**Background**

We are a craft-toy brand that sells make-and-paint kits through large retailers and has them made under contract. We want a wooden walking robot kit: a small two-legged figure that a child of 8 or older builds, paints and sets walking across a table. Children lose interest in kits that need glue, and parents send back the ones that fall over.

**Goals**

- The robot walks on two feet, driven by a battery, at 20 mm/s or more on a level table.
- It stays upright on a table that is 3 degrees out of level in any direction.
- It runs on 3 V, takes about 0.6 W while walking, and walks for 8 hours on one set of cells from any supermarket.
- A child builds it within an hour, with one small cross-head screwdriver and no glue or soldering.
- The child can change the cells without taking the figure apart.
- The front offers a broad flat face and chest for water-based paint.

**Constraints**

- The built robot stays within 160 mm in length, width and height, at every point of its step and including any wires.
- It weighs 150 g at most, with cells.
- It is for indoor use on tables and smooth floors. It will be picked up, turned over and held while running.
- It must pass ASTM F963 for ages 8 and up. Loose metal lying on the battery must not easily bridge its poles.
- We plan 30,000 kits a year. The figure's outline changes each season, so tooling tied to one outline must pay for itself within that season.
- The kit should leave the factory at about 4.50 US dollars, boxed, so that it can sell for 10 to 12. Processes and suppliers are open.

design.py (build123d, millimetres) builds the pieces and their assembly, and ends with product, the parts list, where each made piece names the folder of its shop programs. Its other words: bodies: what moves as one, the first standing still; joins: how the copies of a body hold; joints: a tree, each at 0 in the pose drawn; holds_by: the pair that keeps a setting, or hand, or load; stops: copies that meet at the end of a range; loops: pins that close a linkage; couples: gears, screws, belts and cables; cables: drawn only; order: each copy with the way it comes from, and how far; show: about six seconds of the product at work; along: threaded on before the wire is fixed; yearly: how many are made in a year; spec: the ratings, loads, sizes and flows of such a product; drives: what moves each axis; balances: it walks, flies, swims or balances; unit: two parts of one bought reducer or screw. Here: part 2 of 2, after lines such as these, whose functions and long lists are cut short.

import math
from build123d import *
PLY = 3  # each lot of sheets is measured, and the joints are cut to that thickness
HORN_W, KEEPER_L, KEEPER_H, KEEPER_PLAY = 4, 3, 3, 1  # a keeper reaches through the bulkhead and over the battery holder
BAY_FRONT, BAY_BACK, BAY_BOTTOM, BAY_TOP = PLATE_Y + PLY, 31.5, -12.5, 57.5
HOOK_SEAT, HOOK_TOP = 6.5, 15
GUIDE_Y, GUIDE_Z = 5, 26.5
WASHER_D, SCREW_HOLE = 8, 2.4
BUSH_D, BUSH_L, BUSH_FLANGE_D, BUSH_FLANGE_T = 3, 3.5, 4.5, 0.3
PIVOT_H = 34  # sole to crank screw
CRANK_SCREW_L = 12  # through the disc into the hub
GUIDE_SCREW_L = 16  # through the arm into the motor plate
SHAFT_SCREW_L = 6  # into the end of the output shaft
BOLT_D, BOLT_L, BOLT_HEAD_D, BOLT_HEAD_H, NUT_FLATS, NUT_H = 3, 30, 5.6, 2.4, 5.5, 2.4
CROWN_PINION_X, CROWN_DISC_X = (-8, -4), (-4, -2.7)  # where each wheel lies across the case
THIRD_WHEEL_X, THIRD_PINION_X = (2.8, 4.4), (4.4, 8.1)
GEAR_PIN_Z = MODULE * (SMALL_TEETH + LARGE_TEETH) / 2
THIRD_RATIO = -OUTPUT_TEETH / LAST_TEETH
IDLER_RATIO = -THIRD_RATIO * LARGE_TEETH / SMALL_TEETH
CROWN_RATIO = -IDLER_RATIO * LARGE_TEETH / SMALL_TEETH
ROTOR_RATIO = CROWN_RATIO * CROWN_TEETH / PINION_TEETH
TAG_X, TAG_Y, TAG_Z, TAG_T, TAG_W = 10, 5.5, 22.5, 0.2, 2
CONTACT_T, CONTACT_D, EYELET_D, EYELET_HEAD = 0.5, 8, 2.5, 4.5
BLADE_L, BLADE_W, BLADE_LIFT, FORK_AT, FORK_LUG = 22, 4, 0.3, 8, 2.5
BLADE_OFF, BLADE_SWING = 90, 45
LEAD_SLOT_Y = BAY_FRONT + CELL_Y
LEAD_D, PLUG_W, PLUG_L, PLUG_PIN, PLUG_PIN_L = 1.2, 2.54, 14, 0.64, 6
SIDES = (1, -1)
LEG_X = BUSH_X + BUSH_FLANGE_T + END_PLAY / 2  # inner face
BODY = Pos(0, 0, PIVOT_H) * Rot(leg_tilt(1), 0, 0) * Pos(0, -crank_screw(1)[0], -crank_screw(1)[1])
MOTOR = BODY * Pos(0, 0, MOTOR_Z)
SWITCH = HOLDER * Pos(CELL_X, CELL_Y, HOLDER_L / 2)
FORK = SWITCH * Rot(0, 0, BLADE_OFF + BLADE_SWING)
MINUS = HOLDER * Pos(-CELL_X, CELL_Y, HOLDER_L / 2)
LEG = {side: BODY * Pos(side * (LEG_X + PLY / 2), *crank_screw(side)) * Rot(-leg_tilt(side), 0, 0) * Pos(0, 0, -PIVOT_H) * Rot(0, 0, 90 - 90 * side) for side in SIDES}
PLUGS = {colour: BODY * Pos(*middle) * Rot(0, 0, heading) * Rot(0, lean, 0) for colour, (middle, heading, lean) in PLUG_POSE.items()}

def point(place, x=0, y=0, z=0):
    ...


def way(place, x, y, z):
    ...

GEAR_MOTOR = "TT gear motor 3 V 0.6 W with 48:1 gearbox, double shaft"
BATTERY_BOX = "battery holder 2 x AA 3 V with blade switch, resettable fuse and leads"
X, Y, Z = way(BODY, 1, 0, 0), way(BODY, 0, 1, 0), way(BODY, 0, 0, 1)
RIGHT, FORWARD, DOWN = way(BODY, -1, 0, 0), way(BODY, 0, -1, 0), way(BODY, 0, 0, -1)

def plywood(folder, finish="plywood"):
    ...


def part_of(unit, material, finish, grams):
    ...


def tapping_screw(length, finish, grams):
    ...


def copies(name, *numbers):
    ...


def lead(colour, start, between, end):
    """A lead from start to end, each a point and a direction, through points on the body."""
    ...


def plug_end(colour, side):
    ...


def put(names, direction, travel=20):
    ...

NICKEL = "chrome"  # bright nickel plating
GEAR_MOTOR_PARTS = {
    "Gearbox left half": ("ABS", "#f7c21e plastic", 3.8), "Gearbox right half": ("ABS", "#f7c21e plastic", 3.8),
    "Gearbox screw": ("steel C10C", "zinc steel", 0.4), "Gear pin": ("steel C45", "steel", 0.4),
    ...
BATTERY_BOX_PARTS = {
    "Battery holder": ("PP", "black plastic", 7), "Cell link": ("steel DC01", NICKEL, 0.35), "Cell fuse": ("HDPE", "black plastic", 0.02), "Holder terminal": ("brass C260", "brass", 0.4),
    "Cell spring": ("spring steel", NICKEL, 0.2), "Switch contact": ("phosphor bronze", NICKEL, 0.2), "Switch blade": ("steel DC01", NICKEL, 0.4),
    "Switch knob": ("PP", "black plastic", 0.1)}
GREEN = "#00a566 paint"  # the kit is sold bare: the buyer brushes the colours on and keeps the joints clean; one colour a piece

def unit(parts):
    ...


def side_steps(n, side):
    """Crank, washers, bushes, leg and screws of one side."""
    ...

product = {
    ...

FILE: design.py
    "pieces": {
        "Figure plate": plywood("figure_plate", "#0a9be0 paint"),
        "Motor plate": plywood("motor_plate"),
        "Bulkhead": plywood("bulkhead"),
        "Bay side": plywood("bay_side"),
        "Bay end": plywood("bay_end"),
        "Battery gate": plywood("battery_gate"),
        "Arm": plywood("arm", "#c8202f paint"),
        "Crank disc": plywood("crank_disc"),
        "Crank hub": plywood("crank_hub"),
        "Crank collar": plywood("crank_collar"),
        "Crank washer": plywood("crank_washer"),
        "Leg washer": plywood("leg_washer"),
        "Left leg": plywood("leg"),
        "Right leg": plywood("leg", GREEN),
        "Crossbar": plywood("crossbar", GREEN),
        "Bare crossbar": plywood("crossbar"),
        "Crank screw": tapping_screw(CRANK_SCREW_L, NICKEL, 0.5),
        "Guide screw": tapping_screw(GUIDE_SCREW_L, NICKEL, 0.6),
        "Shaft screw": tapping_screw(SHAFT_SCREW_L, "blackened steel", 0.35),
        "Leg bush": part_of(f"flanged brass bush {SCREW_HOLE} x {BUSH_D} x {BUSH_L}", "brass C260", "brass", 0.1),
        "Motor bolt": {"bought": f"ISO7045 M{BOLT_D}x{BOLT_L}", "finish": "blackened steel"},
        "Motor nut": {"bought": f"ISO4032 M{BOLT_D}"},
        "Cell": {"bought": "CELL AA", "finish": "steel", "grams": 23.5},
        **{name: part_of(GEAR_MOTOR, *row) for name, row in GEAR_MOTOR_PARTS.items()},
        **{name: part_of(BATTERY_BOX, *row) for name, row in BATTERY_BOX_PARTS.items()},
        "Lead plug": part_of("Dupont plug 2.54 mm 1 pole 3 A", "PA6", "black plastic", 0.15),
        "Lead socket": part_of("Dupont socket 2.54 mm 1 pole 3 A", "PA6", "black plastic", 0.15),
    },
    "bodies": {
        "frame": ["Bulkhead-1"],
        "crank": ["Output gear-1", "Output stub-1", "Output axle-1",
                  *(copy for name in ("Crank collar", "Crank hub", "Crank disc", "Shaft screw", "Crank washer", "Leg bush", "Crank screw") for copy in copies(name, 1, 2))],
        "left leg": ["Left leg-1", "Bare crossbar-1", "Crossbar-1"],
        "right leg": ["Right leg-1", *copies("Crossbar", 2, 3)],
        "third gear": ["Third gear-1"],
        "idler gear": ["Idler gear-1"],
        "crown gear": ["Crown gear-1"],
        "rotor": ["Motor rotor-1", *copies("Rotor coil", 1, 2, 3), "Commutator-1", "Motor pinion-1"],
        "blade": ["Switch blade-1", "Switch knob-1"],
    },
    "joins": [
        *[[copy, plate, "press"] for copy in copies("Motor plate", 1, 2) + copies("Arm", 1, 2) for plate in ("Figure plate-1", "Bulkhead-1")],
        *[[copy, "Bulkhead-1", "press"] for copy in copies("Bay side", 1, 2) + copies("Bay end", 1, 2)],
        *[[copy, "Bay end-1", "press"] for copy in copies("Bay side", 1, 2)],
        ["Left leg-1", "Bare crossbar-1", "press"], ["Left leg-1", "Crossbar-1", "press"],
        *[["Right leg-1", copy, "press"] for copy in copies("Crossbar", 2, 3)],
        ["Switch knob-1", "Switch blade-1", "press"],
        ["Cell spring-1", "Cell link-1", "crimp"], ["Cell spring-2", "Holder terminal-2", "crimp"],
        *[[copy, "Battery holder-1", "snap"] for copy in copies("Cell", 1, 2)],
        ["Battery holder-1", "Bay end-1", "rests"],  # shut in by the bulkhead, the sides, the keepers and the gate
        *[["Battery gate-1", copy, "press"] for copy in copies("Bay side", 1, 2)],
        *[[f"Lead plug-{n}", f"Lead socket-{n}", "press"] for n in (1, 2)],  # the socket's contact spring grips the pin
    ],
    "joints": [
        {"name": "crank", "type": "hinge", "on": "frame", "moves": "crank", "at": point(BODY), "axis": X},
        {"name": "left hip", "type": "hinge", "on": "crank", "moves": "left leg", "at": point(LEG[1], z=PIVOT_H), "axis": X},
        {"name": "right hip", "type": "hinge", "on": "crank", "moves": "right leg", "at": point(LEG[-1], z=PIVOT_H), "axis": X},
        {"name": "third gear", "type": "hinge", "on": "frame", "moves": "third gear", "at": point(BODY, THIRD_PINION_X[0], 0, GEAR_PIN_Z), "axis": X},
        {"name": "idler gear", "type": "hinge", "on": "frame", "moves": "idler gear", "at": point(BODY), "axis": X},
        {"name": "crown gear", "type": "hinge", "on": "frame", "moves": "crown gear", "at": point(BODY, CROWN_DISC_X[0], 0, GEAR_PIN_Z), "axis": X},
        {"name": "rotor", "type": "hinge", "on": "frame", "moves": "rotor", "at": point(MOTOR), "axis": Z},
        {"name": "switch", "type": "hinge", "on": "frame", "moves": "blade", "at": point(SWITCH), "axis": Z, "range": [0, BLADE_SWING],
         "holds_by": ["Holder terminal-1", "Switch blade-1"]},
    ],
    "stops": [{"joint": "switch", "at": BLADE_SWING, "between": ["Switch blade-1", "Switch contact-1"]}],
    "loops": [{"type": "slot", "between": [body, "frame"], "at": point(BODY, side * (LEG_X + PLY / 2), GUIDE_Y, GUIDE_Z), "axis": X, "along": way(LEG[side], 0, 0, 1)}
              for side, body in zip(SIDES, ("left leg", "right leg"))],
    "couples": [
        {"follows": "third gear", "drive": "crank", "ratio": THIRD_RATIO, "between": ["Third gear-1", "Output gear-1"], "unit": True},
        {"follows": "idler gear", "drive": "third gear", "ratio": IDLER_RATIO / THIRD_RATIO, "between": ["Idler gear-1", "Third gear-1"], "unit": True},
        {"follows": "crown gear", "drive": "idler gear", "ratio": CROWN_RATIO / IDLER_RATIO, "between": ["Crown gear-1", "Idler gear-1"], "unit": True},
        {"follows": "rotor", "drive": "crown gear", "ratio": ROTOR_RATIO / CROWN_RATIO, "between": ["Motor pinion-1", "Crown gear-1"], "unit": True},
    ],
    # Walking asks 0.007 N m on average and 0.03 at most; a turn of the crank carries the robot 20 to 32 mm forward, by the floor's grip.
    "drives": [{"joint": "crank", "by": ["Motor can-1", "Motor rotor-1"], "rated": 0.015, "peak": 0.034, "speed": 600, "brake": False}],
    "balances": True,
    # One rail: 3 V from two AA cells in series, 0.2 A walking, 0.86 A and 0.034 N m at stall through the fuse; there is no board, brake or sensor.
    # Plus: cell, pivot terminal, switch blade, switch contact, red lead, socket and plug, red lead, motor.
    # Minus: motor, black lead, plug and socket, black lead, spring terminal, cell. The blade switch stops the drive.
    # Between the cells: link, resettable fuse (holds 0.35 A, trips at 0.75 A), link. A rib parts the poles, and the end of the blade is insulated.
    "cables": [
        lead("black", (point(MINUS, z=BLADE_LIFT + 2 * CONTACT_T), Z), [(-6, LEAD_SLOT_Y, BAY_TOP)], plug_end("black", -1)),
        lead("black", plug_end("black", 1), [(22, 10, 92.5), (27, 4, 89), (28, 0, 84), (26.5, -3, 78.5), (20, -5.5, 66.5), (14, -5.5, 56)],
             (point(MOTOR, TAG_X - 0.5, -TAG_Y, TAG_Z + TAG_W / 2), way(BODY, -1, 0, -2))),
        lead("red", (point(FORK, FORK_AT, BLADE_W / 2 + FORK_LUG - LEAD_D / 2, BLADE_LIFT), Z), [(-1, LEAD_SLOT_Y, BAY_TOP - PLY / 2), (0.5, 24, 69)], plug_end("red", -1)),
        lead("red", plug_end("red", 1), [(38.5, 15, 85.5), (40.5, 10, 81), (36.5, 6, 69), (31, 5.5, 61.5), (18, 5.5, 53)],
             (point(MOTOR, TAG_X, TAG_Y, TAG_Z + TAG_W / 4), way(BODY, -3, 0, -2))),
    ],
    "order": [
        put(["Bulkhead-1"], Z),
        {"group": "drive", "steps": [put(unit(GEAR_MOTOR_PARTS), Z), put(["Motor plate-1"], X), put(["Motor plate-2"], RIGHT),
                                     put(copies("Motor bolt", 1, 2), X, 40), put(copies("Motor nut", 1, 2), RIGHT)]},
        put(["@drive"], FORWARD),
        put(["Figure plate-1"], FORWARD),
        put(["Bay end-1"], DOWN, 10), put(["Bay end-2"], Z, 10),
        put(["Bay side-1"], X), put(["Bay side-2"], RIGHT),
        put(["Arm-1"], X), put(["Arm-2"], RIGHT),
        {"group": "leg 1", "steps": [put(["Left leg-1"], Z), put(["Bare crossbar-1"], way(LEG[1], 0, 1, 0)), put(["Crossbar-1"], way(LEG[1], 0, -1, 0))]},
        {"group": "leg 2", "steps": [put(["Right leg-1"], Z), put(["Crossbar-2"], way(LEG[-1], 0, 1, 0)), put(["Crossbar-3"], way(LEG[-1], 0, -1, 0))]},
        *side_steps(1, 1), *side_steps(2, -1),
        {"group": "battery", "steps": [put(unit(BATTERY_BOX_PARTS), Z), put(copies("Cell", 1, 2), Y, 30)]},
        {"put": ["@battery"], "path": [way(BODY, 0, 0, KEEPER_PLAY / 2), way(BODY, 0, 30, 0)]},
        put(["Battery gate-1"], Z, HOOK_TOP),
        put(copies("Lead socket", 1, 2), Z),
        put(["Lead plug-1"], way(PLUGS["black"], 0, 0, 1), 10), put(["Lead plug-2"], way(PLUGS["red"], 0, 0, 1), 10),
    ],
    "show": [{"move": {"switch": BLADE_SWING}, "seconds": 0.7}, {"move": {"crank": 1800}, "seconds": 5, "steady": True}, {"move": {"switch": 0}, "seconds": 0.5}],
    "spec": {"size": [115, 110, None], "grams": 130, "volts": 3, "watts": 0.6, "run_hours": 8},
}
